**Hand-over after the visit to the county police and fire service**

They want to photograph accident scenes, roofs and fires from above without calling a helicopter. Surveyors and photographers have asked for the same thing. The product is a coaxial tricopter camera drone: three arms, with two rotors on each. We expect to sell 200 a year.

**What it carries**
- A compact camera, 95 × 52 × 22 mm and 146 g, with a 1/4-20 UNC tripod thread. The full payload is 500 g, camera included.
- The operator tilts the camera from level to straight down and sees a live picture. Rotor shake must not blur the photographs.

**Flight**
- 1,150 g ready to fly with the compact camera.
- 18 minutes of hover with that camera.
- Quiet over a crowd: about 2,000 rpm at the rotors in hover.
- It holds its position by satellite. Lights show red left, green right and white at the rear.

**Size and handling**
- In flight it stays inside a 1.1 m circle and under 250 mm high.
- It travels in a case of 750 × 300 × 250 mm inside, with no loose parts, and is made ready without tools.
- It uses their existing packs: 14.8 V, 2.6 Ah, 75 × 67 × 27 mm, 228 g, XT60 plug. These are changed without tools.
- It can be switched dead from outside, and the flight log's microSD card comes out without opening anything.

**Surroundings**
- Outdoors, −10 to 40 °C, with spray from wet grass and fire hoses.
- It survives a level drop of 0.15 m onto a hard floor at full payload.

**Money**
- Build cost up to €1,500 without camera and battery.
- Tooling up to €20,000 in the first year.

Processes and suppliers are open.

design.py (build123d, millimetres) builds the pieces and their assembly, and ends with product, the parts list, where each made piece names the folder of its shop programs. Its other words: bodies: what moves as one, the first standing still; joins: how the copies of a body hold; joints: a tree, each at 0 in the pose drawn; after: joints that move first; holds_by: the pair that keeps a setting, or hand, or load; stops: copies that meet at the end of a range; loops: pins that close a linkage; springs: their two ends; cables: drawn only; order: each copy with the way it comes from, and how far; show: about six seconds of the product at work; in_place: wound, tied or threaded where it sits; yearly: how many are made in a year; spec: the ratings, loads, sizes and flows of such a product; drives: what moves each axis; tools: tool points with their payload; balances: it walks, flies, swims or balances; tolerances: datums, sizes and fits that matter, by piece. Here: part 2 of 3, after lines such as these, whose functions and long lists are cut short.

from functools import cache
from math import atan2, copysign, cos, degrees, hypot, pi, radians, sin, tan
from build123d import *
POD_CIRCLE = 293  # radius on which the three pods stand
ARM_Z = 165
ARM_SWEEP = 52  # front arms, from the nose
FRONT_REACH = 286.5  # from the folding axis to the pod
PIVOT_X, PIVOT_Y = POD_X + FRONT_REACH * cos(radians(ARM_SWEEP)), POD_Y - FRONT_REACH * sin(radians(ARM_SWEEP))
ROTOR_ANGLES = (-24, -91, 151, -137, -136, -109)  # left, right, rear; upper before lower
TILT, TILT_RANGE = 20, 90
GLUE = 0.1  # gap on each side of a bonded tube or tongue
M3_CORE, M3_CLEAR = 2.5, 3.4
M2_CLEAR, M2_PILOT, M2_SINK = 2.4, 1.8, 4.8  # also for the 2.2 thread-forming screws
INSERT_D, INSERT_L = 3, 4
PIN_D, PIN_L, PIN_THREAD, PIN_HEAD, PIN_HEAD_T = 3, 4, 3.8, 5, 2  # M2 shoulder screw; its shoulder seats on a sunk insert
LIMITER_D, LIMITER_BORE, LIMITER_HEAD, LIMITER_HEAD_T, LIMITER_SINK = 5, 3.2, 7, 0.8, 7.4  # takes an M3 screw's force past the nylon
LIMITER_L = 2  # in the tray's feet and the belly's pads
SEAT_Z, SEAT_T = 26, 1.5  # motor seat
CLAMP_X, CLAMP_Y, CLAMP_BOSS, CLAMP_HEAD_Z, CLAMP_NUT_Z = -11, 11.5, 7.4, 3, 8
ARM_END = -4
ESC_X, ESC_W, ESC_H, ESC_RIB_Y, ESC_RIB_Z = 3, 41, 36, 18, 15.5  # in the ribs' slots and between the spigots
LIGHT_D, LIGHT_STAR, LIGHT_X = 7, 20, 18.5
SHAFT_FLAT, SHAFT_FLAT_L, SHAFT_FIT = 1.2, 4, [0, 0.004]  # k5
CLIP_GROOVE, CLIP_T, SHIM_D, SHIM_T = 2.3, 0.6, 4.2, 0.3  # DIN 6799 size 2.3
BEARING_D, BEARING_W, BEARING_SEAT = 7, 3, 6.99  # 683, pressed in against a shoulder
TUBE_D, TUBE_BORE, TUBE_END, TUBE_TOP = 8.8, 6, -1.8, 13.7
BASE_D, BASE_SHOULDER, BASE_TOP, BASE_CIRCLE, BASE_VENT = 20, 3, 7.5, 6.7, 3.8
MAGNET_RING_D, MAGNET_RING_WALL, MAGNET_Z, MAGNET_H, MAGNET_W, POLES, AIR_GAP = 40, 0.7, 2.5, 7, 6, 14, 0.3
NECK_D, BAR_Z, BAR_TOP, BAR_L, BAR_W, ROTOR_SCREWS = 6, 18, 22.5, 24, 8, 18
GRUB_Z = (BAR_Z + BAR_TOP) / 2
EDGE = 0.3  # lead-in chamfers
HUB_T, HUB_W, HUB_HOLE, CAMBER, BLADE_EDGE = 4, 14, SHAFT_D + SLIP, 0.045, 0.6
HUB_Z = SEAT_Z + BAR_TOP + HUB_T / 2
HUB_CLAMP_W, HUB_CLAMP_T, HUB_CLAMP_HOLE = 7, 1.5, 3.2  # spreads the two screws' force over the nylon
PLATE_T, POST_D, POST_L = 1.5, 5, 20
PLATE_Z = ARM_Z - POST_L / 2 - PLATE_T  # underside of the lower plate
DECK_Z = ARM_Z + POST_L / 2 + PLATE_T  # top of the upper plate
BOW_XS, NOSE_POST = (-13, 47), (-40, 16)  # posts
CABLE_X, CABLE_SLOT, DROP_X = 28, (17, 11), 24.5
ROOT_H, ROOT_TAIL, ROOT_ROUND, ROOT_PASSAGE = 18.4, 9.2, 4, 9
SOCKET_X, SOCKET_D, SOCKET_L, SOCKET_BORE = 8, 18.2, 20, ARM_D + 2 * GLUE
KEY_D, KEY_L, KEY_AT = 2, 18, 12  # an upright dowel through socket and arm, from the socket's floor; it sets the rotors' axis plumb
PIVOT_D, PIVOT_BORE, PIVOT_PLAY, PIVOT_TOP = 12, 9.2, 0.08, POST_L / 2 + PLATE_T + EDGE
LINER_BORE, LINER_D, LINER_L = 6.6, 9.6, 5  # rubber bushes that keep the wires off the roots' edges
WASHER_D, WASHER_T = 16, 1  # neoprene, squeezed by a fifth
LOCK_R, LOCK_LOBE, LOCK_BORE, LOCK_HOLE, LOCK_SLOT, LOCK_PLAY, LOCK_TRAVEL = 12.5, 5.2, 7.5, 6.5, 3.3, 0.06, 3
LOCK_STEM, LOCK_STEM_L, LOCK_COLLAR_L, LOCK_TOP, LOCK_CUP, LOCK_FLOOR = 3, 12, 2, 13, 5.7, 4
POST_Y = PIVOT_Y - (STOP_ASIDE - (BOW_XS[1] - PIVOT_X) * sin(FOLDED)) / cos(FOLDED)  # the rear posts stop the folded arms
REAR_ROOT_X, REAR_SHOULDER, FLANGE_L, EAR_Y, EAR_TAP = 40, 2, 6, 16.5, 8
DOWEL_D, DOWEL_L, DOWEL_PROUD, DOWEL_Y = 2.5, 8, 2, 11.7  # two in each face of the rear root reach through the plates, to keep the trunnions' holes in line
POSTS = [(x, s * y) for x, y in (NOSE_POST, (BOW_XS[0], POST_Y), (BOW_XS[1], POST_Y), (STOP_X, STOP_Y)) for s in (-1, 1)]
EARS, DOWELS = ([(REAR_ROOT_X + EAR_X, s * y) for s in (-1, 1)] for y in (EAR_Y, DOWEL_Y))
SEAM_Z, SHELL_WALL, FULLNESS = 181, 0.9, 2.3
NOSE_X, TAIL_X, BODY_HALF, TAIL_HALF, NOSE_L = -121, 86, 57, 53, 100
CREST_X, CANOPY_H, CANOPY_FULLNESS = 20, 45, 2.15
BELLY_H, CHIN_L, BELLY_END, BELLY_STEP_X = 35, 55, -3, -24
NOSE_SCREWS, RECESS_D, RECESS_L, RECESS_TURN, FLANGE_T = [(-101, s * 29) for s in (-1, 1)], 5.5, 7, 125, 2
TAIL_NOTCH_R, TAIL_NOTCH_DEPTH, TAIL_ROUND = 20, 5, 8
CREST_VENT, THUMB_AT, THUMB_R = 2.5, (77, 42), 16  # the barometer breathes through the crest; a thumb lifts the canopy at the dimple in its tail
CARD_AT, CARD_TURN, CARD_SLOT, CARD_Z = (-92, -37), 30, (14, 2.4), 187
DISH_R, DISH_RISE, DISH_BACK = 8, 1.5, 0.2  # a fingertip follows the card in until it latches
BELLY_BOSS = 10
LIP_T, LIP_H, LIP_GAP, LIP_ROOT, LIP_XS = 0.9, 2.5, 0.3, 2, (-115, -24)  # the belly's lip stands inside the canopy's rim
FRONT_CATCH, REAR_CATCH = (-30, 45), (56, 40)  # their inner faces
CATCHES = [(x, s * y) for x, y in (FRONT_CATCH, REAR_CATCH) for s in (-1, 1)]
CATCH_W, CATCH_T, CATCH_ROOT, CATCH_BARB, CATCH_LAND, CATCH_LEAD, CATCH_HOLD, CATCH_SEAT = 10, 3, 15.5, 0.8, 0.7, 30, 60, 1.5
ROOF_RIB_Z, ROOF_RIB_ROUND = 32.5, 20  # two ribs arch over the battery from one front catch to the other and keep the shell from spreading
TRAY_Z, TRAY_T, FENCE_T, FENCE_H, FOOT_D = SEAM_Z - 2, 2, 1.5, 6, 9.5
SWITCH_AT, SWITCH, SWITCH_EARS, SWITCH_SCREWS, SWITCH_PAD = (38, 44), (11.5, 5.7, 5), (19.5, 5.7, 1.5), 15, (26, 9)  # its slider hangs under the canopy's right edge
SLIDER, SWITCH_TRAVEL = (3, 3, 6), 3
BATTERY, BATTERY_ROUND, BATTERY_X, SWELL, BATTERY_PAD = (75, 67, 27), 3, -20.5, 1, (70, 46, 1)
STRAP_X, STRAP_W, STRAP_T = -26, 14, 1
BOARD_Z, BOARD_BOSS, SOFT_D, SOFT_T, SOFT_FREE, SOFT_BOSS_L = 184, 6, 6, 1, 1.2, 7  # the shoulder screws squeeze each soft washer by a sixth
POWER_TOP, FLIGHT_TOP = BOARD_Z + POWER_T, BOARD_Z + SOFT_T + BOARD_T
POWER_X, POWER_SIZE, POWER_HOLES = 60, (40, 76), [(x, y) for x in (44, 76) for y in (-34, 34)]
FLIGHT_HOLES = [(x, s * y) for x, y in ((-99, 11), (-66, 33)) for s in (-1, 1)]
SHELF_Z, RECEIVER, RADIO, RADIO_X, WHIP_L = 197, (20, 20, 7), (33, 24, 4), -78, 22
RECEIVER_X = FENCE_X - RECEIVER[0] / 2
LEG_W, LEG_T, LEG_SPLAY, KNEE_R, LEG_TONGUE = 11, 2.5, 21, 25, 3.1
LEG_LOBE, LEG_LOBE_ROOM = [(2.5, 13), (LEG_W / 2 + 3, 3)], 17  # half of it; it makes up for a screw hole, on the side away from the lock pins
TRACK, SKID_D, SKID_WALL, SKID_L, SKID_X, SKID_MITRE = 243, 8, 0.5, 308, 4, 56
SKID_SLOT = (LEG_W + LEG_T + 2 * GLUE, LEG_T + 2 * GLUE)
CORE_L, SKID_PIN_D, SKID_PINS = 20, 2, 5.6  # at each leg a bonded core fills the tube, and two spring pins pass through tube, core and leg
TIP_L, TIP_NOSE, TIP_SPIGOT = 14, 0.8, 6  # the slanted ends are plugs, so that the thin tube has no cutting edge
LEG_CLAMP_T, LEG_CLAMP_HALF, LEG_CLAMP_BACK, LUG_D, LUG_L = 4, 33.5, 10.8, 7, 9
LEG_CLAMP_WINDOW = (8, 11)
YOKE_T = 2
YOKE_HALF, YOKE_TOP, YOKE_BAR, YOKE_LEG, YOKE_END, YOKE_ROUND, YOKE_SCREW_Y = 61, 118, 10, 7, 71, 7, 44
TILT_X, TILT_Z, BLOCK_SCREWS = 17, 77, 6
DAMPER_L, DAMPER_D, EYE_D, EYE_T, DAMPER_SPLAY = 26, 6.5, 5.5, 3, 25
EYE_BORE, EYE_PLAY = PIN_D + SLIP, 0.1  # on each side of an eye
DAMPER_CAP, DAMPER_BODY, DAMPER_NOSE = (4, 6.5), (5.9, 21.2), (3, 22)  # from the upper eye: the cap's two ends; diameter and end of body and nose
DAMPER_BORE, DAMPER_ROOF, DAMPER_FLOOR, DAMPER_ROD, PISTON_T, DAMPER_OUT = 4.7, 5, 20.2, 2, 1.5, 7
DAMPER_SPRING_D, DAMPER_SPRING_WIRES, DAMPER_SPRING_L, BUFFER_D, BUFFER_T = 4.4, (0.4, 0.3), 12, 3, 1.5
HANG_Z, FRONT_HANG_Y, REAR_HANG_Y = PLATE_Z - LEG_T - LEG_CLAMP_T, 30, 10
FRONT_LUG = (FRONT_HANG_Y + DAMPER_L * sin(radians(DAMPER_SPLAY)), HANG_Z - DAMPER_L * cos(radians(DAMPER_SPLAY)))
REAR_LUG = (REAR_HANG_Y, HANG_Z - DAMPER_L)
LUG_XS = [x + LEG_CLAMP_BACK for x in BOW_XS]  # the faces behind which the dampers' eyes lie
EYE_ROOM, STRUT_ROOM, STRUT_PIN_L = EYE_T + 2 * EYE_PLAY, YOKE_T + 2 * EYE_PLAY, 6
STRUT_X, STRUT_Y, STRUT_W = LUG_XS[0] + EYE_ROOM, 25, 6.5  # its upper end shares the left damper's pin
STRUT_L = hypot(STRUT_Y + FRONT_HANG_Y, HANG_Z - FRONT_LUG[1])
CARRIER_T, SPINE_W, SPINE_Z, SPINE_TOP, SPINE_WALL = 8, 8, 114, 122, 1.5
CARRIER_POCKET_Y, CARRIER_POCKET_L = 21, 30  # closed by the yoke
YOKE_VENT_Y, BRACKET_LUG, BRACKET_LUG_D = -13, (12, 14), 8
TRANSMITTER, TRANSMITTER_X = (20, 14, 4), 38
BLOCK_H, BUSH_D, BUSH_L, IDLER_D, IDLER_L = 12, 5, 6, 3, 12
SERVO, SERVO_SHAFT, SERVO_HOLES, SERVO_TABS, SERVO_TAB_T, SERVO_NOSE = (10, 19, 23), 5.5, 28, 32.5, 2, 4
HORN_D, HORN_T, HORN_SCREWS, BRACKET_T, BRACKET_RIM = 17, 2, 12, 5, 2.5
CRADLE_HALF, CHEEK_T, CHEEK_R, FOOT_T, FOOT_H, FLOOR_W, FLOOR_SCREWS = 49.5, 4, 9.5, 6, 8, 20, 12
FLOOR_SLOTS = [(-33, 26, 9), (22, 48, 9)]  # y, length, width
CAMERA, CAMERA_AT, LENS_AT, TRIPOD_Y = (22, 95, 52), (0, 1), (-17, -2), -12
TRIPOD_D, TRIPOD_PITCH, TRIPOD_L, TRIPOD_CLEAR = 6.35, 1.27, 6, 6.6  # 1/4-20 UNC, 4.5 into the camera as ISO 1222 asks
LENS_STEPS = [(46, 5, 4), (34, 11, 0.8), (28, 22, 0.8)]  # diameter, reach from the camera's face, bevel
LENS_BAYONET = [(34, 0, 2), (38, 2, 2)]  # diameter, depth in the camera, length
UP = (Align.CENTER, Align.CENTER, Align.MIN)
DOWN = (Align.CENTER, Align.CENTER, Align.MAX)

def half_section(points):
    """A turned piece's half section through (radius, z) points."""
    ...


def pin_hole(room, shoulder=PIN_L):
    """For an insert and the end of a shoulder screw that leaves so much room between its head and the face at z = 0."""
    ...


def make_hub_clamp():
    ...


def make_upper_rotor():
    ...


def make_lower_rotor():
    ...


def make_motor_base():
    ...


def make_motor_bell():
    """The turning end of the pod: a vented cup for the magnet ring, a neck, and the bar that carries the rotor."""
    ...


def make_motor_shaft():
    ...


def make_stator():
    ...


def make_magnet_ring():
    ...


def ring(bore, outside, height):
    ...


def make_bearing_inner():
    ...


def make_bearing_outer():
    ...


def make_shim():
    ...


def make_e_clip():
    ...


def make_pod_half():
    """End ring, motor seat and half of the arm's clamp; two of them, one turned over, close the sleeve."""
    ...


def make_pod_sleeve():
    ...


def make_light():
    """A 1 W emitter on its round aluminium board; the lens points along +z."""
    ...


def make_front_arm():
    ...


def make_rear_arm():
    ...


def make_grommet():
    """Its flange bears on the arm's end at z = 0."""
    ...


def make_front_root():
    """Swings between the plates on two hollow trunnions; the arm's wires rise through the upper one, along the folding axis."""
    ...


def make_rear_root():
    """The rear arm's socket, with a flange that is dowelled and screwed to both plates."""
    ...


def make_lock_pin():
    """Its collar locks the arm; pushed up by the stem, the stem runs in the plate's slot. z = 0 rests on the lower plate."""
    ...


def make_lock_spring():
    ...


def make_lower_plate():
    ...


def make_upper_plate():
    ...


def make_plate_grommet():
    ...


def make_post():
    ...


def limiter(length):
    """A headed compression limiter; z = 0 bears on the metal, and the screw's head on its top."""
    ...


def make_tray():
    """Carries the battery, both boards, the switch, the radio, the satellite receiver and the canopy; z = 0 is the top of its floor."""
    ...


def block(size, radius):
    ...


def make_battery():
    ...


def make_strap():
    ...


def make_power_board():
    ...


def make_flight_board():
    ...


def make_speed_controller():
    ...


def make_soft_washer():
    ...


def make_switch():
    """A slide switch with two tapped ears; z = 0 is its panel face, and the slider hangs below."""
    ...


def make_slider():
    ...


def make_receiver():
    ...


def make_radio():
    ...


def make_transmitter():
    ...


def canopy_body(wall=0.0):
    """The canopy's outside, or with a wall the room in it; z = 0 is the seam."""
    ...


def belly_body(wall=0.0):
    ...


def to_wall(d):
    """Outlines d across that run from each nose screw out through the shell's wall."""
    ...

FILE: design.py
def catch(seated):
    """Hangs from the canopy's roof with its inner face at y = 0 and hooks under the tray; a seated one also stands on the tray."""
    crest = -TRAY_T - CATCH_BARB / tan(radians(CATCH_HOLD))
    tip = crest - CATCH_LAND - 2 * CATCH_BARB / tan(radians(CATCH_LEAD))
    with BuildPart() as piece:
        with BuildSketch(Plane.YZ):
            Polygon((0, CANOPY_H), (0, -TRAY_T), (-CATCH_BARB, crest), (-CATCH_BARB, crest - CATCH_LAND), (CATCH_BARB, tip), (CATCH_T, tip), (CATCH_T, CANOPY_H), align=None)
            if seated:
                Polygon((0, 2 * CATCH_SEAT), (-CATCH_SEAT, CATCH_SEAT), (-CATCH_SEAT, 0), (0, 0), align=None)
        extrude(amount=CATCH_W / 2, both=True)
        with Locations((0, 0, CATCH_ROOT)), GridLocations(CATCH_W - SHELL_WALL, 0, 2, 1):
            Box(SHELL_WALL, CATCH_ROOT, CANOPY_H - CATCH_ROOT, align=(Align.CENTER, Align.MIN, Align.MIN))
    return piece.part


def roof_rib(span):
    """A rib under the canopy's roof that carries a catch's gusset across to the opposite catch."""
    with BuildPart() as piece:
        with BuildSketch(Plane.YZ):
            with Locations((0, CANOPY_H)):
                Rectangle(span, CANOPY_H - ROOF_RIB_Z + ROOF_RIB_ROUND, align=(Align.CENTER, Align.MAX))
            RectangleRounded(span, 2 * ROOF_RIB_Z, ROOF_RIB_ROUND, mode=Mode.SUBTRACT)
        extrude(amount=SHELL_WALL / 2, both=True)
    return piece.part


def make_canopy():
    slot = Pos(*CARD_AT, CARD_Z - SEAM_Z) * Rot(0, 0, -CARD_TURN)
    dish, thumb = slot * Pos(0, DISH_BACK - DISH_R, DISH_RISE), Pos(THUMB_AT[0], 0, THUMB_AT[1])
    with BuildPart() as pad:
        with Locations(dish):
            Sphere(DISH_R + SHELL_WALL, rotation=(0, 0, -90))
        split(bisect_by=Plane(slot * Pos(0, 0, CARD_SLOT[1] / 4)))
    with BuildPart() as inside:
        for x, y in CATCHES:
            with Locations(Pos(x, y) * Rot(0, 0, 0 if y > 0 else 180)):
                add(catch(x > BELLY_END))
        with Locations((FRONT_CATCH[0], 0)), GridLocations(CATCH_W - SHELL_WALL, 0, 2, 1):
            add(roof_rib(2 * FRONT_CATCH[1]))
        add(pad.part)
        with Locations(thumb):
            Sphere(THUMB_R + SHELL_WALL, rotation=(90, 0, 0))
    with BuildPart() as room:
        add(canopy_body(SHELL_WALL))
        add(inside.part, mode=Mode.SUBTRACT)
    with BuildPart() as piece:
        add(canopy_body())
        add(room.part, mode=Mode.SUBTRACT)
        add(split(inside.part, Plane.XY, Keep.BOTTOM, mode=Mode.PRIVATE))
        with Locations((TAIL_X + TAIL_NOTCH_R - TAIL_NOTCH_DEPTH, 0)):
            Hole(TAIL_NOTCH_R)
        with Locations(slot):
            Box(CARD_SLOT[0], 8, CARD_SLOT[1], mode=Mode.SUBTRACT)
        with Locations(dish):
            Sphere(DISH_R, rotation=(0, 0, -90), mode=Mode.SUBTRACT)
        with Locations(thumb):
            Sphere(THUMB_R, rotation=(90, 0, 0), mode=Mode.SUBTRACT)
        with Locations((CREST_X, 0, CANOPY_H + 1)):
            Hole(CREST_VENT / 2, 4)
    return piece.part


def nose_band(outer, inner):
    """The strip that lies between these two depths inside the seam, along both sides of the nose."""
    with BuildSketch() as band:
        with Locations((NOSE_X + NOSE_L, 0)):
            Ellipse(NOSE_L - outer, BODY_HALF - outer)
            Ellipse(NOSE_L - inner, BODY_HALF - inner, mode=Mode.SUBTRACT)
        with Locations((sum(LIP_XS) / 2, 0)):
            Rectangle(LIP_XS[1] - LIP_XS[0], 2 * BODY_HALF, mode=Mode.INTERSECT)
        with Locations(NOSE_SCREWS):
            Circle(RECESS_L, mode=Mode.SUBTRACT)
    return band.sketch


def make_belly():
    pads, lip = [(x, y, PLATE_Z - SEAM_Z) for x, y in POSTS[:2]], SHELL_WALL + LIP_GAP
    with BuildPart() as room:
        add(belly_body(SHELL_WALL))
        extrude(to_wall(RECESS_D + 2 * SHELL_WALL), BELLY_H, both=True, mode=Mode.SUBTRACT)
        with Locations(pads):
            Cylinder(BELLY_BOSS / 2, BELLY_H, align=DOWN, mode=Mode.SUBTRACT)
    with BuildPart() as piece:
        add(belly_body())
        add(room.part, mode=Mode.SUBTRACT)
        extrude(Pos(0, 0, -LIP_GAP) * nose_band(SHELL_WALL / 2, lip + LIP_T), LIP_GAP - LIP_ROOT)
        extrude(Pos(0, 0, -LIP_GAP) * nose_band(lip, lip + LIP_T), LIP_GAP + LIP_H)
        extrude(Pos(0, 0, -FLANGE_T) * to_wall(RECESS_D), -BELLY_H, mode=Mode.SUBTRACT)
        with Locations(NOSE_SCREWS):
            Hole(M2_CLEAR / 2, FLANGE_T)
        with Locations([(x, y, z - LIMITER_L + LIMITER_HEAD_T) for x, y, z in pads]):
            Cylinder(LIMITER_SINK / 2, BELLY_H, align=DOWN, mode=Mode.SUBTRACT)
            Hole(LIMITER_D / 2)
        with Locations((BELLY_STEP_X, 0, PLATE_Z + PLATE_T + 0.5 - SEAM_Z)):
            Box(BELLY_H, 3 * BODY_HALF, BELLY_H, align=(Align.MIN, Align.CENTER, Align.MAX), mode=Mode.SUBTRACT)
    return piece.part


# ---------------------------------------------------------------- landing gear


def leg_line():
    """The middle of a bow's strip: its foot, and the corner that the knee rounds off, as y and z."""
    top, splay = PLATE_Z - LEG_T / 2, radians(LEG_SPLAY)
    foot = (TRACK / 2 + LEG_TONGUE * sin(splay), SKID_D / 2 - LEG_TONGUE * cos(splay))
    return foot, (foot[0] - (top - foot[1]) * tan(splay), top)


def make_leg_bow():
    """Two splayed legs in one strip; z = 0 is the floor."""
    (foot, knee), splay = leg_line(), radians(LEG_SPLAY)
    with BuildPart() as piece:
        with BuildLine(Plane.YZ) as path:
            FilletPolyline((-foot[0], foot[1]), (-knee[0], knee[1]), knee, foot, radius=KNEE_R)
        with BuildSketch(Plane((0, -foot[0], foot[1]), x_dir=(1, 0, 0), z_dir=(0, sin(splay), cos(splay)))):
            Rectangle(LEG_W, LEG_T)
        sweep(path=path.wire())
        with BuildSketch(Plane.XY.offset(PLATE_Z)):
            with Locations((0, -POST_Y), (0, POST_Y)):
                Polygon(*[(x, -y) for x, y in LEG_LOBE], *LEG_LOBE[::-1], align=None)
        extrude(amount=-LEG_T)
        with Locations((0, -POST_Y, PLATE_Z), (0, POST_Y, PLATE_Z)):
            Hole(M3_CLEAR / 2, LEG_T + 1)
        with Locations([Pos(0, s * TRACK / 2, SKID_D / 2) * Rot(90 + s * LEG_SPLAY, 0, 0) for s in (-1, 1)]), GridLocations(SKID_PINS, 0, 2, 1):
            Cylinder(SKID_PIN_D / 2, SKID_D, mode=Mode.SUBTRACT)
    return piece.part


def make_skid():
    """The legs enter by two slots on the +y side."""
    with BuildPart() as piece:
        with BuildSketch(Plane.YZ):
            Circle(SKID_D / 2)
            Circle(SKID_D / 2 - SKID_WALL, mode=Mode.SUBTRACT)
        extrude(amount=SKID_L / 2 - TIP_L, both=True)
        with BuildSketch(Plane.XZ):
            with Locations([(x - SKID_X, 0) for x in BOW_XS]):
                SlotOverall(*SKID_SLOT)
        extrude(amount=-SKID_D, mode=Mode.SUBTRACT)
        with Locations([(x - SKID_X, 0) for x in BOW_XS]), GridLocations(SKID_PINS, 0, 2, 1):
            Hole(SKID_PIN_D / 2)
    return piece.part


def make_skid_core():
    """Gives a leg's tongue 130 mm2 to bond to, and backs the tube's wall at the slot and the pins."""
    with BuildPart() as piece:
        Cylinder(SKID_D / 2 - SKID_WALL - GLUE, CORE_L, rotation=(0, 90, 0))
        chamfer(piece.edges().filter_by(GeomType.CIRCLE), 0.5)
        Box(LEG_W + 2 * GLUE, SKID_D, LEG_T + 2 * GLUE, mode=Mode.SUBTRACT)
        with GridLocations(SKID_PINS, 0, 2, 1):
            Hole(SKID_PIN_D / 2)
    return piece.part


def make_skid_tip():
    """Plugs the tube at x = 0; it is cut back toward the ground, which lies at -y."""
    heel = TIP_L - (SKID_D - TIP_NOSE) * tan(radians(SKID_MITRE))
    with BuildPart() as piece:
        with BuildSketch():
            Polygon((0, -SKID_D / 2), (heel, -SKID_D / 2), (TIP_L, SKID_D / 2 - TIP_NOSE), (TIP_L, SKID_D), (0, SKID_D), align=None)
        extrude(amount=SKID_D, both=True)
        Cylinder(SKID_D / 2, 3 * TIP_L, rotation=(0, 90, 0), mode=Mode.INTERSECT)
        with BuildSketch(Plane.YZ):
            Circle(SKID_D / 2 - SKID_WALL - GLUE)
        extrude(amount=-TIP_SPIGOT)
        chamfer(piece.edges().sort_by(Axis.X)[0], 0.5)
    return piece.part


def make_leg_clamp():
    """Lies under a bow, round the limiters that press it against the lower plate, and carries the dampers' upper pins; z = 0 is their height."""
    pins = [(s * y, 0) for y in (REAR_HANG_Y, FRONT_HANG_Y) for s in (-1, 1)]
    with BuildPart() as piece:
        with BuildSketch():
            with Locations(((LEG_CLAMP_BACK - 2 - LEG_W / 2) / 2, 0)):
                RectangleRounded(LEG_CLAMP_BACK - 2 + LEG_W / 2, 2 * LEG_CLAMP_HALF, 1)
            with Locations((-LEG_W / 2, 0)):
                RectangleRounded(2 * LEG_CLAMP_WINDOW[0], 2 * LEG_CLAMP_WINDOW[1], 3, mode=Mode.SUBTRACT)
        extrude(amount=LEG_CLAMP_T)
        with Locations((LEG_W / 2 + 0.2 + 1, 0, LEG_CLAMP_T)):
            Box(2, 2 * LEG_CLAMP_HALF - 2, LEG_T - 0.6, align=UP)
            with Locations((0, -POST_Y), (0, POST_Y)):
                Box(3, LEG_LOBE_ROOM, LEG_T, align=UP, mode=Mode.SUBTRACT)
        with BuildSketch(Plane.YZ.offset(LEG_CLAMP_BACK)):
            with Locations(pins):
                Circle(LUG_D / 2 - 0.3)
        extrude(amount=-LUG_L)
        with Locations(Plane.YZ.offset(LEG_CLAMP_BACK)), Locations(pins):
            add(pin_hole(EYE_ROOM), mode=Mode.SUBTRACT)
        with Locations(Plane.XY.reverse()), Locations((0, -POST_Y), (0, POST_Y)):
            CounterBoreHole(LIMITER_D / 2, LIMITER_SINK / 2, LIMITER_HEAD_T)
    return piece.part


# ---------------------------------------------------------------- camera mount


YOKE_HOLES = [(y, YOKE_TOP - YOKE_BAR / 2) for y in (-YOKE_SCREW_Y, 0, YOKE_SCREW_Y)]
YOKE_HOLES += [(s * (YOKE_HALF - YOKE_LEG / 2), TILT_Z + k * BLOCK_SCREWS / 2) for s in (-1, 1) for k in (-1, 1)]


def make_yoke():
    """Drawn flat: x runs across the aircraft and y upward."""
    inner, under = YOKE_HALF - YOKE_LEG, YOKE_TOP - YOKE_BAR
    with BuildPart() as piece:
        with BuildSketch() as outline:
            Polygon((-YOKE_HALF, YOKE_END), (-inner, YOKE_END), (-inner, under), (inner, under), (inner, YOKE_END), (YOKE_HALF, YOKE_END),
                    (YOKE_HALF, YOKE_TOP), (-YOKE_HALF, YOKE_TOP), align=None)
            fillet(outline.vertices().group_by(Axis.Y)[1], 2.5)
            fillet(outline.vertices().group_by(Axis.Y)[-1], YOKE_ROUND)
            fillet(outline.vertices().group_by(Axis.Y)[0], 1)
        extrude(amount=YOKE_T)
        with Locations(*YOKE_HOLES, (YOKE_VENT_Y, YOKE_TOP - YOKE_BAR / 2)):
            Hole(M2_CLEAR / 2)
    return piece.part


def make_carrier():
    """The T behind the yoke from which the mount hangs on its dampers."""
    face, rear, behind_strut = YOKE_T / 2, LUG_XS[1], STRUT_X + YOKE_T + EYE_PLAY
    lugs = [(s * FRONT_LUG[0], FRONT_LUG[1]) for s in (-1, 1)]
    strut = (STRUT_Y, FRONT_LUG[1])
    with BuildPart() as piece:
        with BuildSketch(Plane.YZ.offset(face)):
            with Locations((0, YOKE_TOP - YOKE_BAR / 2 + 0.5)):
                RectangleRounded(2 * YOKE_SCREW_Y + LUG_D, YOKE_BAR - 2, 2)
            for y, z in lugs:
                SlotCenterPoint((y, z - 3), (y, z), LUG_D - 1)
            with Locations((0, SPINE_TOP)):
                Rectangle(SPINE_W, LUG_D, align=(Align.CENTER, Align.MAX))
        extrude(amount=CARRIER_T)
        with BuildSketch(Plane.YZ.offset(face)):
            with Locations([(s * CARRIER_POCKET_Y, YOKE_TOP - YOKE_BAR / 2 + 0.5) for s in (-1, 1)]):
                RectangleRounded(CARRIER_POCKET_L, YOKE_BAR - 2 - 2 * SPINE_WALL, 1)
        extrude(amount=CARRIER_T - SPINE_WALL, mode=Mode.SUBTRACT)
        with BuildSketch(Plane.YZ.offset(behind_strut)):
            SlotCenterPoint((STRUT_Y, strut[1] - 3), strut, LUG_D - 1)
        extrude(amount=CARRIER_T)
        with Locations((face, 0, SPINE_Z)):
            Box(rear - face - 1, SPINE_W, SPINE_TOP - SPINE_Z, align=(Align.MIN, Align.CENTER, Align.MIN))
        with Locations(((face + rear) / 2, 0, SPINE_TOP - SPINE_WALL)):
            Box(rear - face - 2 * CARRIER_T - 4, SPINE_W - 2 * SPINE_WALL, SPINE_TOP - SPINE_Z, align=DOWN, mode=Mode.SUBTRACT)
        with BuildSketch(Plane.YZ.offset(rear)):
            with Locations((0, REAR_LUG[1])):
                SlotCenterToCenter(2 * REAR_LUG[0], LUG_D - 1)
        extrude(amount=-CARRIER_T)
        with BuildSketch(Plane.YZ.offset(-face)):
            with Locations(YOKE_HOLES[:3]):
                Circle(M2_PILOT / 2)
        extrude(amount=2 * YOKE_T + CARRIER_T, mode=Mode.SUBTRACT)
        with Locations([Pos(face, y, z) * Rot(0, -90, 0) for y, z in lugs]):
            add(pin_hole(EYE_ROOM), mode=Mode.SUBTRACT)
        with Locations(Pos(behind_strut, *strut) * Rot(0, -90, 0)):
            add(pin_hole(STRUT_ROOM), mode=Mode.SUBTRACT)
        with Locations(Plane.YZ.offset(rear)), Locations([(s * REAR_LUG[0], REAR_LUG[1]) for s in (-1, 1)]):
            add(pin_hole(EYE_ROOM), mode=Mode.SUBTRACT)
    return piece.part


def damper_eye(z):
    with BuildPart() as piece:
        with Locations((0, 0, z)):
            Cylinder(EYE_D / 2, EYE_T, rotation=(0, 90, 0))
            Cylinder(EYE_BORE / 2, EYE_T, rotation=(0, 90, 0), mode=Mode.SUBTRACT)
    return piece.part


def make_damper():
    """The barrel, which hangs from its eye at the origin; the pins lie along x."""
    (top, seam), (body, end), (nose, tip), gland = DAMPER_CAP, DAMPER_BODY, DAMPER_NOSE, DAMPER_ROD / 2 + 0.025
    with BuildPart() as piece:
        revolve(half_section([(0, -2), (1.2, -2), (1.2, -top), (DAMPER_D / 2, -top), (DAMPER_D / 2, -seam), (body / 2, -seam), (body / 2, -end), (nose / 2, -end),
                              (nose / 2, -tip), (gland, -tip), (gland, -DAMPER_FLOOR), (DAMPER_BORE / 2, -DAMPER_FLOOR), (DAMPER_BORE / 2, -DAMPER_ROOF), (0, -DAMPER_ROOF)]), Axis.Z)
        add(damper_eye(0))
    return piece.part


def make_damper_rod():
    """Piston, rod and lower eye; the collar under the piston backs the buffer that ends the way out."""
    seat, piston, collar, buffer = DAMPER_SPRING_L - DAMPER_FLOOR, DAMPER_BORE / 2 - 0.05, BUFFER_D / 2, DAMPER_OUT + BUFFER_T - DAMPER_FLOOR
    with BuildPart() as piece:
        revolve(half_section([(0, seat + PISTON_T), (piston, seat + PISTON_T), (piston, seat), (collar, seat), (collar, buffer),
                              (DAMPER_ROD / 2, buffer), (DAMPER_ROD / 2, 2 - DAMPER_L), (0, 2 - DAMPER_L)]), Axis.Z)
        add(damper_eye(-DAMPER_L))
    return piece.part


def damper_spring(wire):
    return ring(DAMPER_SPRING_D - 2 * wire, DAMPER_SPRING_D, DAMPER_SPRING_L)


def make_cross_strut():
    with BuildPart() as piece:
        with BuildSketch():
            SlotCenterToCenter(STRUT_L, STRUT_W)
        extrude(amount=YOKE_T)
        with GridLocations(STRUT_L, 0, 2, 1):
            Hole(EYE_BORE / 2)
    return piece.part


def make_pivot_block():
    """The idle end of the tilt axis, which runs along y through the origin."""
    front = YOKE_T / 2 - TILT_X
    with BuildPart() as piece:
        with BuildSketch(Plane.XZ):
            Circle(BLOCK_H / 2)
            Rectangle(-front, BLOCK_H, align=(Align.MAX, Align.CENTER))
            Circle(BUSH_D / 2 + 0.05, mode=Mode.SUBTRACT)
        extrude(amount=YOKE_LEG / 2, both=True)
        with Locations(Plane.YZ.offset(front)), GridLocations(0, BLOCK_SCREWS, 1, 2):
            Hole(M2_PILOT / 2, LUG_L)
    return piece.part


def make_servo_bracket():
    """y = 0 is the face that takes the servo's tabs."""
    front = YOKE_T / 2 - TILT_X
    with BuildPart() as piece:
        with BuildSketch(Plane.XZ):
            with Locations((0, SERVO_SHAFT)):
                RectangleRounded(SERVO[0] + 2 * BRACKET_RIM, SERVO_TABS + 2, 3)
            Rectangle(-front, BLOCK_H, align=(Align.MAX, Align.CENTER))
            SlotCenterPoint((BRACKET_LUG[0] - BRACKET_RIM, BRACKET_LUG[1]), BRACKET_LUG, BRACKET_LUG_D)
            with Locations(BRACKET_LUG):
                Circle(M2_CLEAR / 2, mode=Mode.SUBTRACT)
            with Locations((0, SERVO_SHAFT)):
                Rectangle(SERVO[0] + 0.4, SERVO[2] + 0.4, mode=Mode.SUBTRACT)
                with GridLocations(0, SERVO_HOLES, 1, 2):
                    Circle(M2_PILOT / 2, mode=Mode.SUBTRACT)
        extrude(amount=-BRACKET_T)
        with Locations((front, 0, 0)):
            Box(-front - HORN_D / 2 - 0.5, YOKE_LEG, BLOCK_H, align=(Align.MIN, Align.MIN, Align.CENTER))
        with Locations(Plane.YZ.offset(front) * Pos(YOKE_LEG / 2, 0)), GridLocations(0, BLOCK_SCREWS, 1, 2):
            Hole(M2_PILOT / 2, LUG_L)
    return piece.part


def make_servo_case():
    """y = 0 is the bearing face of its tabs; the output points along +y through the origin."""
    with BuildPart() as piece:
        with Locations((0, SERVO_NOSE, SERVO_SHAFT)):
            Box(*SERVO, align=(Align.CENTER, Align.MAX, Align.CENTER))
        fillet(piece.edges().filter_by(Axis.Y), 1)
        with BuildSketch(Plane.XZ):
            with Locations((0, SERVO_SHAFT)):
                RectangleRounded(SERVO[0] - 1, SERVO_TABS, 1)
                with GridLocations(0, SERVO_HOLES, 1, 2):
                    Circle(M2_CLEAR / 2, mode=Mode.SUBTRACT)
        extrude(amount=SERVO_TAB_T)
        with Locations(Plane.XZ.offset(-SERVO_NOSE)):
            Hole(2.55, 3)
    return piece.part


def make_servo_horn():
    """z = 0 bears on the cheek; the spline runs into the servo along +z."""
    with BuildPart() as piece:
        Cylinder(HORN_D / 2, HORN_T, align=UP)
        Cylinder(2.5, YOKE_HALF - CRADLE_HALF - CHEEK_T - SERVO_NOSE + 2.9, align=UP)
        with GridLocations(HORN_SCREWS, 0, 2, 1):
            Hole(1)
    return piece.part


def make_cheek():
    """A side of the cradle; the tilt axis is z, its inner face z = 0, and its foot lies toward -y."""
    floor = -CAMERA[2] / 2
    with BuildPart() as piece:
        with BuildSketch():
            Circle(CHEEK_R)
            Polygon((-FLOOR_W / 2, floor), (FLOOR_W / 2, floor), (FLOOR_W / 2, floor + FOOT_H), (CHEEK_R - 2.5, -6), (2.5 - CHEEK_R, -6), (-FLOOR_W / 2, floor + FOOT_H), align=None)
        extrude(amount=CHEEK_T)
        with Locations((0, floor)):
            Box(FLOOR_W, FOOT_H, FOOT_T, align=(Align.CENTER, Align.MIN, Align.MIN))
        Hole(IDLER_D / 2 + GLUE / 2)
        with Locations(Plane.XY.reverse()), GridLocations(HORN_SCREWS, 0, 2, 1):
            CounterBoreHole(M2_CLEAR / 2, M2_SINK / 2, CHEEK_T / 2)
        with Locations(Plane.XZ.offset(-floor) * Pos(0, FOOT_T / 2)), GridLocations(FLOOR_SCREWS, 0, 2, 1):
            Hole(M2_PILOT / 2, FOOT_H + 0.5)
    return piece.part


FLOOR_HOLES = [(k * FLOOR_SCREWS / 2, s * (CRADLE_HALF + FOOT_T / 2)) for s in (-1, 1) for k in (-1, 1)]


def make_cradle_floor():
    with BuildPart() as piece:
        add(block((FLOOR_W, 2 * (CRADLE_HALF + FOOT_T), PLATE_T), 1.5))
        with BuildSketch():
            for y, length, width in FLOOR_SLOTS:
                with Locations((0, y)):
                    SlotOverall(length, width, rotation=90)
        extrude(amount=PLATE_T, mode=Mode.SUBTRACT)
        with Locations(FLOOR_HOLES):
            Hole(M2_CLEAR / 2)
        with Locations((CAMERA_AT[0], TRIPOD_Y)):
            Hole(TRIPOD_CLEAR / 2)
    return piece.part


def make_camera():
    """A compact camera about the middle of its body, looking along -x."""
    depth, width, height = CAMERA
    with BuildPart() as piece:
        Box(*CAMERA)
        fillet(piece.edges().filter_by(Axis.X), 4)
        chamfer(piece.faces().filter_by(Axis.X).edges(), 0.8)
        with BuildSketch(Plane.YZ.offset(-depth / 2)):
            with Locations((width / 2 - 11, -4)):
                RectangleRounded(7, 34, 2)  # grip
            with Locations((9, height / 2 - 7)):
                RectangleRounded(16, 5, 1)  # flash
            with Locations((7 - width / 2, 8 - height / 2)):
                Rectangle(5, 6)
        extrude(amount=-1)
        with Locations(Plane.YZ.reverse().offset(depth / 2) * Pos(7 - width / 2, 7 - height / 2)):
            Hole(1.5, 0.5)  # focusing lamp
        with Locations((0, width / 2 - 24, height / 2)):
            Cylinder(5, 1.2, align=UP)  # zoom lever
            Cylinder(3.5, 2, align=UP)  # shutter button
        with Locations((depth / 2, -12, 0)):
            Box(0.8, 54, 40, mode=Mode.SUBTRACT)  # screen
        with Locations((0, TRIPOD_Y - CAMERA_AT[1], -height / 2)):
            Hole(TRIPOD_D / 2, TRIPOD_L)
        for d, deep, length in LENS_BAYONET:
            with Locations(Plane.YZ.offset(deep - depth / 2) * Pos(LENS_AT[0] - CAMERA_AT[1], LENS_AT[1])):
                Cylinder(d / 2, length, align=UP, mode=Mode.SUBTRACT)
    return piece.part


def make_lens():
    with BuildPart() as piece:
        for d, reach, bevel in LENS_STEPS:
            Cylinder(d / 2, reach, align=UP)
            chamfer(piece.edges().sort_by(Axis.Z)[-1], bevel)
        for d, deep, length in LENS_BAYONET:
            with Locations((0, 0, -deep)):
                Cylinder(d / 2, length, align=DOWN)
        with BuildSketch(Plane.XY.offset(LENS_STEPS[-1][1])):
            Circle(LENS_STEPS[-1][0] / 2 - 3)
        extrude(amount=-0.8, mode=Mode.SUBTRACT)
        with BuildSketch(Plane.XY.offset(LENS_STEPS[-1][1])):
            RectangleRounded(10, 14, 3)
        extrude(amount=-3, mode=Mode.SUBTRACT)
        with BuildSketch(Plane.XY.offset(LENS_STEPS[-1][1])):
            with GridLocations(16, 0, 2, 1):
                RectangleRounded(2.5, 7, 1)  # hollows in the bezel
        extrude(amount=-1.2, mode=Mode.SUBTRACT)
    return piece.part


# ---------------------------------------------------------------- standard parts


def screw(d, length, head, height, crown, key, point=0.0):
    """Its origin is the middle of the face that bears on the work; key is its socket, across flats."""
    tip = [(0, -length), (0.2, -length), (d / 2, point - length)] if point else [(0, -length), (0.38 * d, -length), (d / 2, 0.12 * d - length)]
    with BuildPart() as piece:
        with BuildSketch(Plane.XZ):
            with BuildLine():
                Polyline((0, height), *tip, (d / 2, 0), (head / 2, 0), (head / 2, height - crown[1]))
                SagittaArc((head / 2, height - crown[1]), (crown[0] / 2, height), -0.2 * min(crown[1], (head - crown[0]) / 2))
                Line((crown[0] / 2, height), (0, height))
            make_face()
        revolve(axis=Axis.Z)
        with BuildSketch(Plane.XY.offset(height)):
            RegularPolygon(key / 2, 6, major_radius=False)
        extrude(amount=-0.55 * height, mode=Mode.SUBTRACT)
    return piece.part


def button_screw(length):
    return screw(3, length, 5.7, 1.65, (2.5, 1.4), 2)


def tapping_screw(length):
    return screw(2.2, length, 4.2, 1.83, (2.8, 0.9), 1.4, point=1.76)


def make_grub_screw():
    with BuildPart() as piece:
        revolve(half_section([(0, -3), (0.75, -3), (1, -2.75), (1, 0), (0, 0)]), Axis.Z)
        with BuildSketch():
            RegularPolygon(0.45, 6, major_radius=False)
        extrude(amount=-1.2, mode=Mode.SUBTRACT)
    return piece.part


def make_insert():
    with BuildPart() as piece:
        Cylinder(INSERT_D / 2, INSERT_L, align=DOWN)
        Hole(1)
    return piece.part


def shoulder_screw(shoulder):
    """Its origin is the middle of the face that seats on the insert."""
    with BuildPart() as piece:
        revolve(half_section([(0, -PIN_THREAD), (0.75, -PIN_THREAD), (1, 0.25 - PIN_THREAD), (1, 0), (PIN_D / 2, 0), (PIN_D / 2, shoulder), (PIN_HEAD / 2, shoulder),
                              (PIN_HEAD / 2, shoulder + PIN_HEAD_T - EDGE), (PIN_HEAD / 2 - EDGE, shoulder + PIN_HEAD_T), (0, shoulder + PIN_HEAD_T)]), Axis.Z)
        with BuildSketch(Plane.XY.offset(shoulder + PIN_HEAD_T)):
            RegularPolygon(1, 6, major_radius=False)
        extrude(amount=-1.3, mode=Mode.SUBTRACT)
    return piece.part


def dowel(d, length):
    with BuildPart() as piece:
        Cylinder(d / 2, length, align=UP)
        chamfer(piece.edges().filter_by(GeomType.CIRCLE), d / 10)
    return piece.part


def make_spring_pin():
    with BuildPart() as piece:
        add(ring(SKID_PIN_D - 0.8, SKID_PIN_D, SKID_D))
        Box(0.2, SKID_PIN_D, SKID_D, align=(Align.CENTER, Align.MIN, Align.MIN), mode=Mode.SUBTRACT)
    return piece.part


# ---------------------------------------------------------------- places

SIDES = (-1, 1)
OVER = Rot(180, 0, 0)
TO_TAIL, TO_NOSE, TO_LEFT, TO_RIGHT = Rot(0, 90, 0), Rot(0, -90, 0), Rot(90, 0, 0), Rot(-90, 0, 0)  # where a piece's +z points

ROOTS = [Pos(PIVOT_X, s * PIVOT_Y, ARM_Z) * Rot(0, 0, s * (180 - ARM_SWEEP)) for s in SIDES]
PODS = [root * Pos(FRONT_REACH, 0, 0) for root in ROOTS] + [Pos(POD_CIRCLE, 0, ARM_Z)]
HALVES = [pod * turn for pod in PODS for turn in (Location(), OVER)]
SEATS = [half * Pos(0, 0, SEAT_Z) for half in HALVES]
HUBS = [Pos(PODS[k // 2].position) * Rot(0, 0, angle) for k, angle in enumerate(ROTOR_ANGLES)]
BELLS = [hub * (OVER if k % 2 else Location()) * Pos(0, 0, SEAT_Z) for k, hub in enumerate(HUBS)]
BEARING_ZS = (TUBE_END, TUBE_TOP - BEARING_W)
LOCKS = [root * Pos(-LOCK_R, 0, -POST_L / 2) for root in ROOTS]
CONTROLLERS = [pod * Plane.YZ.offset(ESC_X).location for pod in PODS]
SKIDS = [Pos(SKID_X, s * TRACK / 2, SKID_D / 2) * Rot(90 + s * LEG_SPLAY, 0, 0) for s in SIDES]
CRADLE = Pos(TILT_X, 0, TILT_Z) * Rot(0, -TILT, 0)
CHEEKS = [CRADLE * Plane((0, s * CRADLE_HALF, 0), x_dir=(-s, 0, 0), z_dir=(0, s, 0)).location for s in SIDES]
CAMERA_PLACE = CRADLE * Pos(*CAMERA_AT, 0)
FLOOR_PLACE = CRADLE * Pos(0, 0, -CAMERA[2] / 2 - PLATE_T)
STRUT_TURN = degrees(atan2(FRONT_LUG[1] - HANG_Z, STRUT_Y + FRONT_HANG_Y))
DAMPERS = [Pos(LUG_XS[0] + EYE_ROOM / 2, s * FRONT_HANG_Y, HANG_Z) * Rot(s * DAMPER_SPLAY, 0, 0) for s in SIDES]
DAMPERS += [Pos(LUG_XS[1] + EYE_ROOM / 2, s * REAR_HANG_Y, HANG_Z) for s in SIDES]
# Where the mount's shoulder screws seat on their inserts: four above, the first shared with the strut, and five on the carrier
PIN_SEATS = [DAMPERS[0] * TO_TAIL * Pos(0, 0, EYE_ROOM / 2 + YOKE_T + EYE_PLAY - STRUT_PIN_L)]
PIN_SEATS += [place * TO_TAIL * Pos(0, 0, EYE_ROOM / 2 - PIN_L) for place in DAMPERS[1:]]
PIN_SEATS += [place * Pos(0, 0, -DAMPER_L) * turn * Pos(0, 0, EYE_ROOM / 2 - PIN_L) for place, turn in zip(DAMPERS, (TO_NOSE, TO_NOSE, TO_TAIL, TO_TAIL))]
PIN_SEATS += [Pos(STRUT_X - EYE_PLAY + PIN_L, STRUT_Y, FRONT_LUG[1]) * TO_NOSE]
FLIGHT_SEATS = [Pos(x, y, FLIGHT_TOP + SOFT_T - PIN_L) for x, y in FLIGHT_HOLES]
SOCKET_FLOORS = [root * Pos(SOCKET_X, 0, 0) for root in ROOTS] + [Pos(REAR_ROOT_X + REAR_SHOULDER, 0, ARM_Z)]
LEG_FEET = [place * Pos(x - SKID_X, 0, 0) for place in SKIDS for x in BOW_XS]

if __name__ == "__main__":
    upper_rotor, lower_rotor, bell, magnet_ring, shaft = make_upper_rotor(), make_lower_rotor(), make_motor_bell(), make_magnet_ring(), make_motor_shaft()
    base, stator, inner_ring, outer_ring, shim, e_clip = make_motor_base(), make_stator(), make_bearing_inner(), make_bearing_outer(), make_shim(), make_e_clip()
    pod_half, sleeve, light, controller, front_arm = make_pod_half(), make_pod_sleeve(), make_light(), make_speed_controller(), make_front_arm()
    root, lock_pin, spring, post, eyelet, tip = make_front_root(), make_lock_pin(), make_lock_spring(), make_post(), make_plate_grommet(), make_skid_tip()
    bow, skid, leg_clamp, damper, cheek, soft_washer = make_leg_bow(), make_skid(), make_leg_clamp(), make_damper(), make_cheek(), make_soft_washer()
    m3_short, m3_long, grub, insert, grommet = button_screw(8), button_screw(16), make_grub_screw(), make_insert(), make_grommet()
    m2_cap, m2_pan = screw(2, 10, 3.8, 2, (3.4, 0.2), 1.5), screw(2, 4, 4, 1.6, (2.4, 0.9), 1.4)
    washer, liner = ring(PIVOT_D, WASHER_D, WASHER_T), ring(LINER_BORE, LINER_D, LINER_L)
    hub_clamp, skid_core, spring_pin, damper_rod, pin = make_hub_clamp(), make_skid_core(), make_spring_pin(), make_damper_rod(), shoulder_screw(PIN_L)
    arm_dowel, frame_dowel, short_limiter, long_limiter = dowel(KEY_D, KEY_L), dowel(DOWEL_D, DOWEL_L), limiter(LIMITER_L), limiter(LEG_CLAMP_T)
    front_spring, rear_spring = (damper_spring(wire) for wire in DAMPER_SPRING_WIRES)
    buffer = ring(DAMPER_ROD, BUFFER_D, BUFFER_T)
    tapping_short, tapping, tapping_long = tapping_screw(6.5), tapping_screw(9.5), tapping_screw(13)
    assembly = Compound(children=[
        Pos(0, 0, PLATE_Z) * make_lower_plate(),  # Lower plate-1
        Pos(0, 0, DECK_Z - PLATE_T) * make_upper_plate(),  # Upper plate-1
        *[Pos(CABLE_X, 0, z) * eyelet for z in (PLATE_Z, DECK_Z - PLATE_T)],  # Plate grommet
        *[Pos(x, y, PLATE_Z + PLATE_T) * post for x, y in POSTS],  # Frame post
        Pos(REAR_ROOT_X, 0, ARM_Z) * make_rear_root(),  # Rear root-1
        *[Pos(x, y, ARM_Z) * turn * Pos(0, 0, POST_L / 2 + DOWEL_PROUD - DOWEL_L) * frame_dowel for turn in (Location(), OVER) for x, y in DOWELS],  # Frame dowel
        *[place * root for place in ROOTS],  # Front root
        *[place * turn * Pos(0, 0, ROOT_H / 2) * washer for place in ROOTS for turn in (Location(), OVER)],  # Pivot washer
        *[place * Pos(SOCKET_X + 0.5, 0, 0) * TO_NOSE * liner for place in ROOTS],  # Wire bush
        Pos(REAR_ROOT_X - 1, 0, ARM_Z) * TO_TAIL * liner,  # Wire bush-3
        *[place * Pos(0, 0, PIVOT_TOP + 0.5) * OVER * liner for place in ROOTS],  # Wire bush
        *[place * lock_pin for place in LOCKS],  # Lock pin
        *[place * Pos(0, 0, LOCK_FLOOR) * spring for place in LOCKS],  # Lock spring
        *[pod * Pos(ARM_END, 0, 0) * front_arm for pod in PODS[:2]],  # Front arm
        PODS[2] * Pos(ARM_END, 0, 0) * make_rear_arm(),  # Rear arm-1
        *[place * Pos(KEY_AT, 0, -KEY_L / 2) * arm_dowel for place in SOCKET_FLOORS],  # Arm dowel
        *[pod * Pos(ARM_END, 0, 0) * TO_TAIL * grommet for pod in PODS],  # Cable grommet
        *[pod * sleeve for pod in PODS],  # Pod sleeve
        *[place * pod_half for place in HALVES],  # Pod half
        *[place * Pos(CLAMP_X, CLAMP_Y, CLAMP_HEAD_Z) * tapping for place in HALVES],  # Pod screw
        *[place * controller for place in CONTROLLERS],  # Speed controller
        PODS[0] * Pos(LIGHT_X, 0, 0) * TO_TAIL * light,  # Red light-1
        PODS[1] * Pos(LIGHT_X, 0, 0) * TO_TAIL * light,  # Green light-1
        PODS[2] * Pos(LIGHT_X, 0, 0) * TO_TAIL * light,  # White light-1
        *[seat * base for seat in SEATS],  # Motor base
        *[seat * Rot(0, 0, a) * Pos(BASE_CIRCLE, 0, BASE_TOP) * tapping_long for seat in SEATS for a in (0, 120, 240)],  # Motor screw
        *[seat * Pos(0, 0, BASE_SHOULDER) * stator for seat in SEATS],  # Motor stator
        *[seat * Pos(0, 0, z) * outer_ring for seat in SEATS for z in BEARING_ZS],  # Bearing outer ring
        *[place * Pos(0, 0, z) * inner_ring for place in BELLS for z in BEARING_ZS],  # Bearing inner ring
        *[place * shaft for place in BELLS],  # Motor shaft
        *[place * Pos(0, 0, z) * shim for place in BELLS for z in (TUBE_END - SHIM_T, TUBE_TOP)],  # Shim
        *[place * Pos(0, 0, TUBE_END - SHIM_T - CLIP_T - 0.025) * e_clip for place in BELLS],  # Shaft clip
        *[place * bell for place in BELLS],  # Motor bell
        *[place * Pos(0, 0, MAGNET_Z) * magnet_ring for place in BELLS],  # Magnet ring
        *[place * Pos(0, -SHAFT_FLAT - 3, GRUB_Z) * TO_LEFT * grub for place in BELLS],  # Grub screw with thread lock
        *[hub * Pos(0, 0, HUB_Z) * upper_rotor for hub in HUBS[0::2]],  # Upper rotor
        *[hub * Pos(0, 0, -HUB_Z) * lower_rotor for hub in HUBS[1::2]],  # Lower rotor
        *[place * Pos(0, 0, BAR_TOP + HUB_T) * hub_clamp for place in BELLS],  # Hub clamp
        *[place * Pos(s * ROTOR_SCREWS / 2, 0, BAR_TOP + HUB_T + HUB_CLAMP_T) * m2_cap for place in BELLS for s in SIDES],  # Hub screw with thread lock
        *[Pos(x, 0, 0) * bow for x in BOW_XS],  # Leg bow
        *[place * skid for place in SKIDS],  # Skid
        *[place * Rot(0, turn, 0) * Pos(SKID_L / 2 - TIP_L, 0, 0) * tip for place in SKIDS for turn in (0, 180)],  # Skid tip
        *[place * skid_core for place in LEG_FEET],  # Skid core
        *[place * Pos(s * SKID_PINS / 2, 0, -SKID_D / 2) * spring_pin for place in LEG_FEET for s in SIDES],  # Skid pin
        *[Pos(x, 0, HANG_Z) * leg_clamp for x in BOW_XS],  # Leg clamp
        *[Pos(x, y, HANG_Z + LEG_CLAMP_T) * OVER * long_limiter for x, y in POSTS[2:6]],  # Leg limiter
        *[Pos(x, y, DECK_Z) * short_limiter for x, y in POSTS[:2] + POSTS[4:6]],  # Limiter
        *[Pos(x, y, PLATE_Z) * OVER * short_limiter for x, y in POSTS[:2]],  # Limiter
        *[Pos(x, y, HANG_Z) * OVER * m3_long for x, y in POSTS[2:6]],  # Leg screw
        *[Pos(x, y, PLATE_Z) * OVER * m3_short for x, y in POSTS[6:]],  # Frame screw
        *[Pos(x, y, DECK_Z) * m3_short for x, y in POSTS[2:4] + POSTS[6:]],  # Frame screw
        *[Pos(x, y, DECK_Z + LIMITER_L) * m3_short for x, y in POSTS[:2] + POSTS[4:6]],  # Frame screw
        *[Pos(x, y, PLATE_Z - LIMITER_L) * OVER * m3_short for x, y in POSTS[:2]],  # Frame screw
        *[Pos(x, y, PLATE_Z) * OVER * m3_short for x, y in EARS],  # Frame screw
        *[Pos(x, y, DECK_Z) * m3_short for x, y in EARS],  # Frame screw
        Pos(0, 0, SEAM_Z) * make_tray(),  # Tray-1
        Pos(BATTERY_X, 0, SEAM_Z) * block(BATTERY_PAD, 3),  # Battery pad-1
        Pos(BATTERY_X, 0, SEAM_Z + BATTERY_PAD[2]) * make_battery(),  # Battery-1
        Pos(STRAP_X, 0, SEAM_Z) * make_strap(),  # Battery strap-1
        Pos(POWER_X, 0, BOARD_Z) * make_power_board(),  # Power board-1
        Pos(*SWITCH_AT, SEAM_Z) * make_switch(),  # Main switch-1
        Pos(SWITCH_AT[0] - SWITCH_TRAVEL / 2, SWITCH_AT[1], SEAM_Z) * make_slider(),  # Switch slider-1
        *[Pos(SWITCH_AT[0] + s * SWITCH_SCREWS / 2, SWITCH_AT[1], TRAY_Z) * OVER * m2_pan for s in SIDES],  # Switch screw
        *[Pos(x, y, z - (SOFT_FREE - SOFT_T) / 2) * soft_washer for z in (BOARD_Z, FLIGHT_TOP) for x, y in FLIGHT_HOLES],  # Soft washer
        Pos(0, 0, BOARD_Z + SOFT_T) * make_flight_board(),  # Flight board-1
        *[Pos(x, y, POWER_TOP) * tapping_short for x, y in POWER_HOLES],  # Board screw
        *[seat * insert for seat in FLIGHT_SEATS],  # Tray insert
        *[seat * pin for seat in FLIGHT_SEATS],  # Flight board screw
        Pos(RECEIVER_X, 0, SHELF_Z) * make_receiver(),  # Satellite receiver-1
        Pos(RADIO_X, 0, TRAY_Z) * make_radio(),  # Radio-1
        Pos(0, 0, SEAM_Z) * make_belly(),  # Belly-1
        Pos(0, 0, SEAM_Z) * make_canopy(),  # Canopy-1
        *[Pos(x, y, SEAM_Z - FLANGE_T) * OVER * tapping_short for x, y in NOSE_SCREWS],  # Nose screw
        *[place * damper for place in DAMPERS],  # Damper
        *[place * damper_rod for place in DAMPERS],  # Damper rod
        *[place * Pos(0, 0, DAMPER_OUT - DAMPER_FLOOR) * buffer for place in DAMPERS],  # Damper buffer
        *[place * Pos(0, 0, -DAMPER_FLOOR) * front_spring for place in DAMPERS[:2]],  # Front damper spring
        *[place * Pos(0, 0, -DAMPER_FLOOR) * rear_spring for place in DAMPERS[2:]],  # Rear damper spring
        Plane.YZ.offset(STRUT_X).location * Pos((STRUT_Y - FRONT_HANG_Y) / 2, (HANG_Z + FRONT_LUG[1]) / 2) * Rot(0, 0, STRUT_TURN) * make_cross_strut(),  # Cross strut-1
        make_carrier(),  # Mount carrier-1
        Pos(TRANSMITTER_X, 0, SPINE_TOP) * make_transmitter(),  # Video transmitter-1
        Plane.YZ.offset(-YOKE_T / 2).location * make_yoke(),  # Yoke-1
        Pos(TILT_X, YOKE_HALF - YOKE_LEG / 2, TILT_Z) * make_pivot_block(),  # Pivot block-1
        Pos(TILT_X, YOKE_HALF - YOKE_LEG, TILT_Z) * TO_RIGHT * ring(IDLER_D + 0.05, BUSH_D, BUSH_L),  # Pivot bush-1
        Pos(TILT_X, -YOKE_HALF, TILT_Z) * make_servo_bracket(),  # Servo bracket-1
        Pos(TILT_X, -YOKE_HALF, TILT_Z) * make_servo_case(),  # Tilt servo-1
        CHEEKS[0] * Pos(0, 0, CHEEK_T) * make_servo_horn(),  # Servo horn-1
        *[place * cheek for place in CHEEKS],  # Cradle cheek
        CHEEKS[1] * dowel(IDLER_D, IDLER_L),  # Idler pin-1
        FLOOR_PLACE * make_cradle_floor(),  # Cradle floor-1
        CAMERA_PLACE * make_camera(),  # Camera-1
        CRADLE * Pos(CAMERA_AT[0] - CAMERA[0] / 2, *LENS_AT) * TO_NOSE * make_lens(),  # Camera lens-1
        FLOOR_PLACE * Pos(CAMERA_AT[0], TRIPOD_Y, 0) * OVER * screw(TRIPOD_D, TRIPOD_L, 12, 2.5, (9, 1.2), 4),  # Camera screw-1
        *[CHEEKS[0] * Pos(s * HORN_SCREWS / 2, 0, CHEEK_T / 2) * OVER * m2_pan for s in SIDES],  # Horn screw
        *[Pos(TILT_X, -YOKE_HALF - SERVO_TAB_T, TILT_Z + SERVO_SHAFT + s * SERVO_HOLES / 2) * TO_LEFT * tapping_short for s in SIDES],  # Servo screw
        *[seat * insert for seat in PIN_SEATS],  # Mount insert
        PIN_SEATS[0] * shoulder_screw(STRUT_PIN_L),  # Strut screw-1
        *[seat * pin for seat in PIN_SEATS[1:]],  # Damper screw
        *[Pos(-YOKE_T / 2, y, z) * TO_NOSE * tapping for y, z in YOKE_HOLES],  # Mount screw
        *[FLOOR_PLACE * Pos(x, y, 0) * OVER * tapping for x, y in FLOOR_HOLES],  # Mount screw
    ])


# ---------------------------------------------------------------- product

X, Y, Z = Vector(1, 0, 0), Vector(0, 1, 0), Vector(0, 0, 1)
POD_NAMES, POD_BODIES, LIGHTS = ("left", "right", "rear"), ("left arm", "right arm", "frame"), ("Red light-1", "Green light-1", "White light-1")
ARMS, ARM_ROOTS = ("Front arm-1", "Front arm-2", "Rear arm-1"), ("Front root-1", "Front root-2", "Rear root-1")
ROTORS = [f"{pod} {level} rotor" for pod in POD_NAMES for level in ("upper", "lower")]
DAMPER_NAMES = [f"{side} {end} damper" for end in ("front", "rear") for side in ("left", "right")]
DAMPER_SPRINGS = [f"{end} damper spring-{n}" for end in ("Front", "Rear") for n in (1, 2)]
BLADES = [f"{level} rotor-{pod}" for pod in (1, 2, 3) for level in ("Upper", "Lower")]


def copies(name, first, last=None):
    return [f"{name}-{k}" for k in range(first, (last or first) + 1)]


def share(name, k, each):
    """The copies that fall to motor or pod k when each has so many."""
    return copies(name, each * k + 1, each * (k + 1))


def spot(place, x, y, z):
    return (place * Pos(x, y, z)).position


def way(place, direction):
    return spot(place, *direction) - place.position


def put(names, direction=None, travel=0):
    step = {"put": [names] if isinstance(names, str) else names}
    return {**step, "from": direction, "travel": travel} if direction else step


def tapped(d, pitch, start, end, male=False):
    return {"male": male, "d": d, "pitch": pitch, "from": start, "to": end}


def made(folder, material, finish, **more):
    return {"folder": folder, "material": material, "finish": finish, **more}


def bought(name, finish, material, grams, **more):
    return {"bought": name, "finish": finish, "material": material, "grams": grams, **more}


def stainless(screw):
    return {"bought": f"{screw} A2", "finish": "stainless steel"}


def shoulder_pin(shoulder, grams):
    return bought(f"shoulder screw M2, shoulder {PIN_D} x {shoulder}, with locking patch", "stainless steel", "stainless steel", grams,
                  threads=[tapped(2, 0.4, (0, 0, 0), (0, 0, -PIN_THREAD), True)])


def motor_fixed(k):
    return [*share("Motor base", k, 1), *share("Motor screw", k, 3), *share("Motor stator", k, 1), *share("Bearing outer ring", k, 2)]


def motor_turning(k):
    return [*share("Motor shaft", k, 1), *share("Bearing inner ring", k, 2), *share("Shim", k, 2), *share("Shaft clip", k, 1), *share("Motor bell", k, 1),
            *share("Magnet ring", k, 1), *share("Grub screw with thread lock", k, 1), *share("Hub screw with thread lock", k, 2), *share("Hub clamp", k, 1), BLADES[k]]


def wire_bushes(i):
    """In the root's passage, and in a front root's trunnion."""
    return copies("Wire bush", 1, 5)[i::3]


def folding_arm(i):
    return [*(f"{name}-{i + 1}" for name in ("Front root", "Front arm", "Arm dowel", "Lock spring", "Cable grommet", "Pod sleeve", "Speed controller")),
            LIGHTS[i], *wire_bushes(i), *share("Pivot washer", i, 2), *share("Pod half", i, 2), *share("Pod screw", i, 2), *motor_fixed(2 * i), *motor_fixed(2 * i + 1)]


def motor_joins(k):
    n = k + 1
    return [[f"Motor stator-{n}", f"Motor base-{n}", "glue"], [f"Magnet ring-{n}", f"Motor bell-{n}", "glue"],
            *([outer, f"Motor base-{n}", "press"] for outer in share("Bearing outer ring", k, 2)),
            # The shaft is ground to k5, a light press fit in the inner rings
            *([inner, f"Motor shaft-{n}", "press"] for inner in share("Bearing inner ring", k, 2))]


def pod_joins(i):
    return [[ARMS[i], ARM_ROOTS[i], "glue"], [f"Arm dowel-{i + 1}", ARM_ROOTS[i], "press"],
            [f"Cable grommet-{i + 1}", ARMS[i], "press"], [LIGHTS[i], f"Pod sleeve-{i + 1}", "glue"],
            *([half, ARMS[i], "clamp"] for half in share("Pod half", i, 2)), *([bush, ARM_ROOTS[i], "press"] for bush in wire_bushes(i))]


def motor_steps(k):
    """The first bearing is pressed onto the bare shaft, and then by its outer ring into the base. The second goes onto the shaft and into the base in one stroke,
    under a punch that bears on both its rings, while a stepped anvil backs the base and the shaft's end: no force passes through the balls."""
    n, up = k + 1, way(SEATS[k], Z)
    rings = list(zip(share("Bearing outer ring", k, 2), share("Bearing inner ring", k, 2)))
    spindle = {"group": f"spindle {n}", "steps": [
        put(f"Motor shaft-{n}"), put(list(rings[0]), -up, 7), put(f"Shim-{2 * n - 1}", -up, 4), put(f"Shaft clip-{n}", way(BELLS[k], -X), 8)]}
    return [{"group": f"motor {n}", "steps": [
                put(f"Motor base-{n}"), spindle, put(f"@spindle {n}", -up, 33), put(list(rings[1]), up, 20), put(f"Motor stator-{n}", up, 30)]},
            put(f"@motor {n}", up, 16), put(share("Motor screw", k, 3), up, 20), put(f"Shim-{2 * n}", up, 16),
            {"group": f"bell {n}", "steps": [put(f"Motor bell-{n}"), put(f"Magnet ring-{n}", -up, 10)]},
            put(f"@bell {n}", up, 28), put(f"Grub screw with thread lock-{n}", way(BELLS[k], -Y), 5)]


def arm_steps(i):
    n, out = i + 1, way(PODS[i], X)
    return {"group": f"{POD_NAMES[i]} arm", "steps": [
        put(ARM_ROOTS[i]), *[put(copies("Frame dowel", 1, 2), Z, DOWEL_L), put(copies("Frame dowel", 3, 4), -Z, DOWEL_L)] * (i == 2),
        *(put(bush, side, 28) for bush, side in zip(wire_bushes(i), (out, Z))),
        put(ARMS[i], out, 28), put(f"Arm dowel-{n}", Z, 20), put(f"Cable grommet-{n}", out, 6),
        {"group": f"sleeve {n}", "steps": [put(f"Pod sleeve-{n}"), {"put": [LIGHTS[i]], "path": [-8 * out, 30 * Z]}, put(f"Speed controller-{n}", Z, 42)]},
        put(f"@sleeve {n}", out, 24), put(f"Pod half-{2 * n}", -Z, 24), put(f"Pod half-{2 * n - 1}", Z, 24),
        put(f"Pod screw-{2 * n - 1}", Z, 42), put(f"Pod screw-{2 * n}", -Z, 42), *motor_steps(2 * i), *motor_steps(2 * i + 1)]}


def skid_steps(i):
    n, across = i + 1, way(SKIDS[i], Z) * SIDES[i]
    return [{"group": f"skid {n}", "steps": [put(f"Skid-{n}"), put(f"Skid core-{2 * n - 1}", -X, 135), put(f"Skid core-{2 * n}", X, 110)]},
            put(f"@skid {n}", way(SKIDS[i], -Y), 10), put(share("Skid pin", i, 4), across, 10)]


def damper_unit(k):
    return [f"Damper-{k + 1}", f"Damper rod-{k + 1}", f"Damper buffer-{k + 1}", DAMPER_SPRINGS[k]]
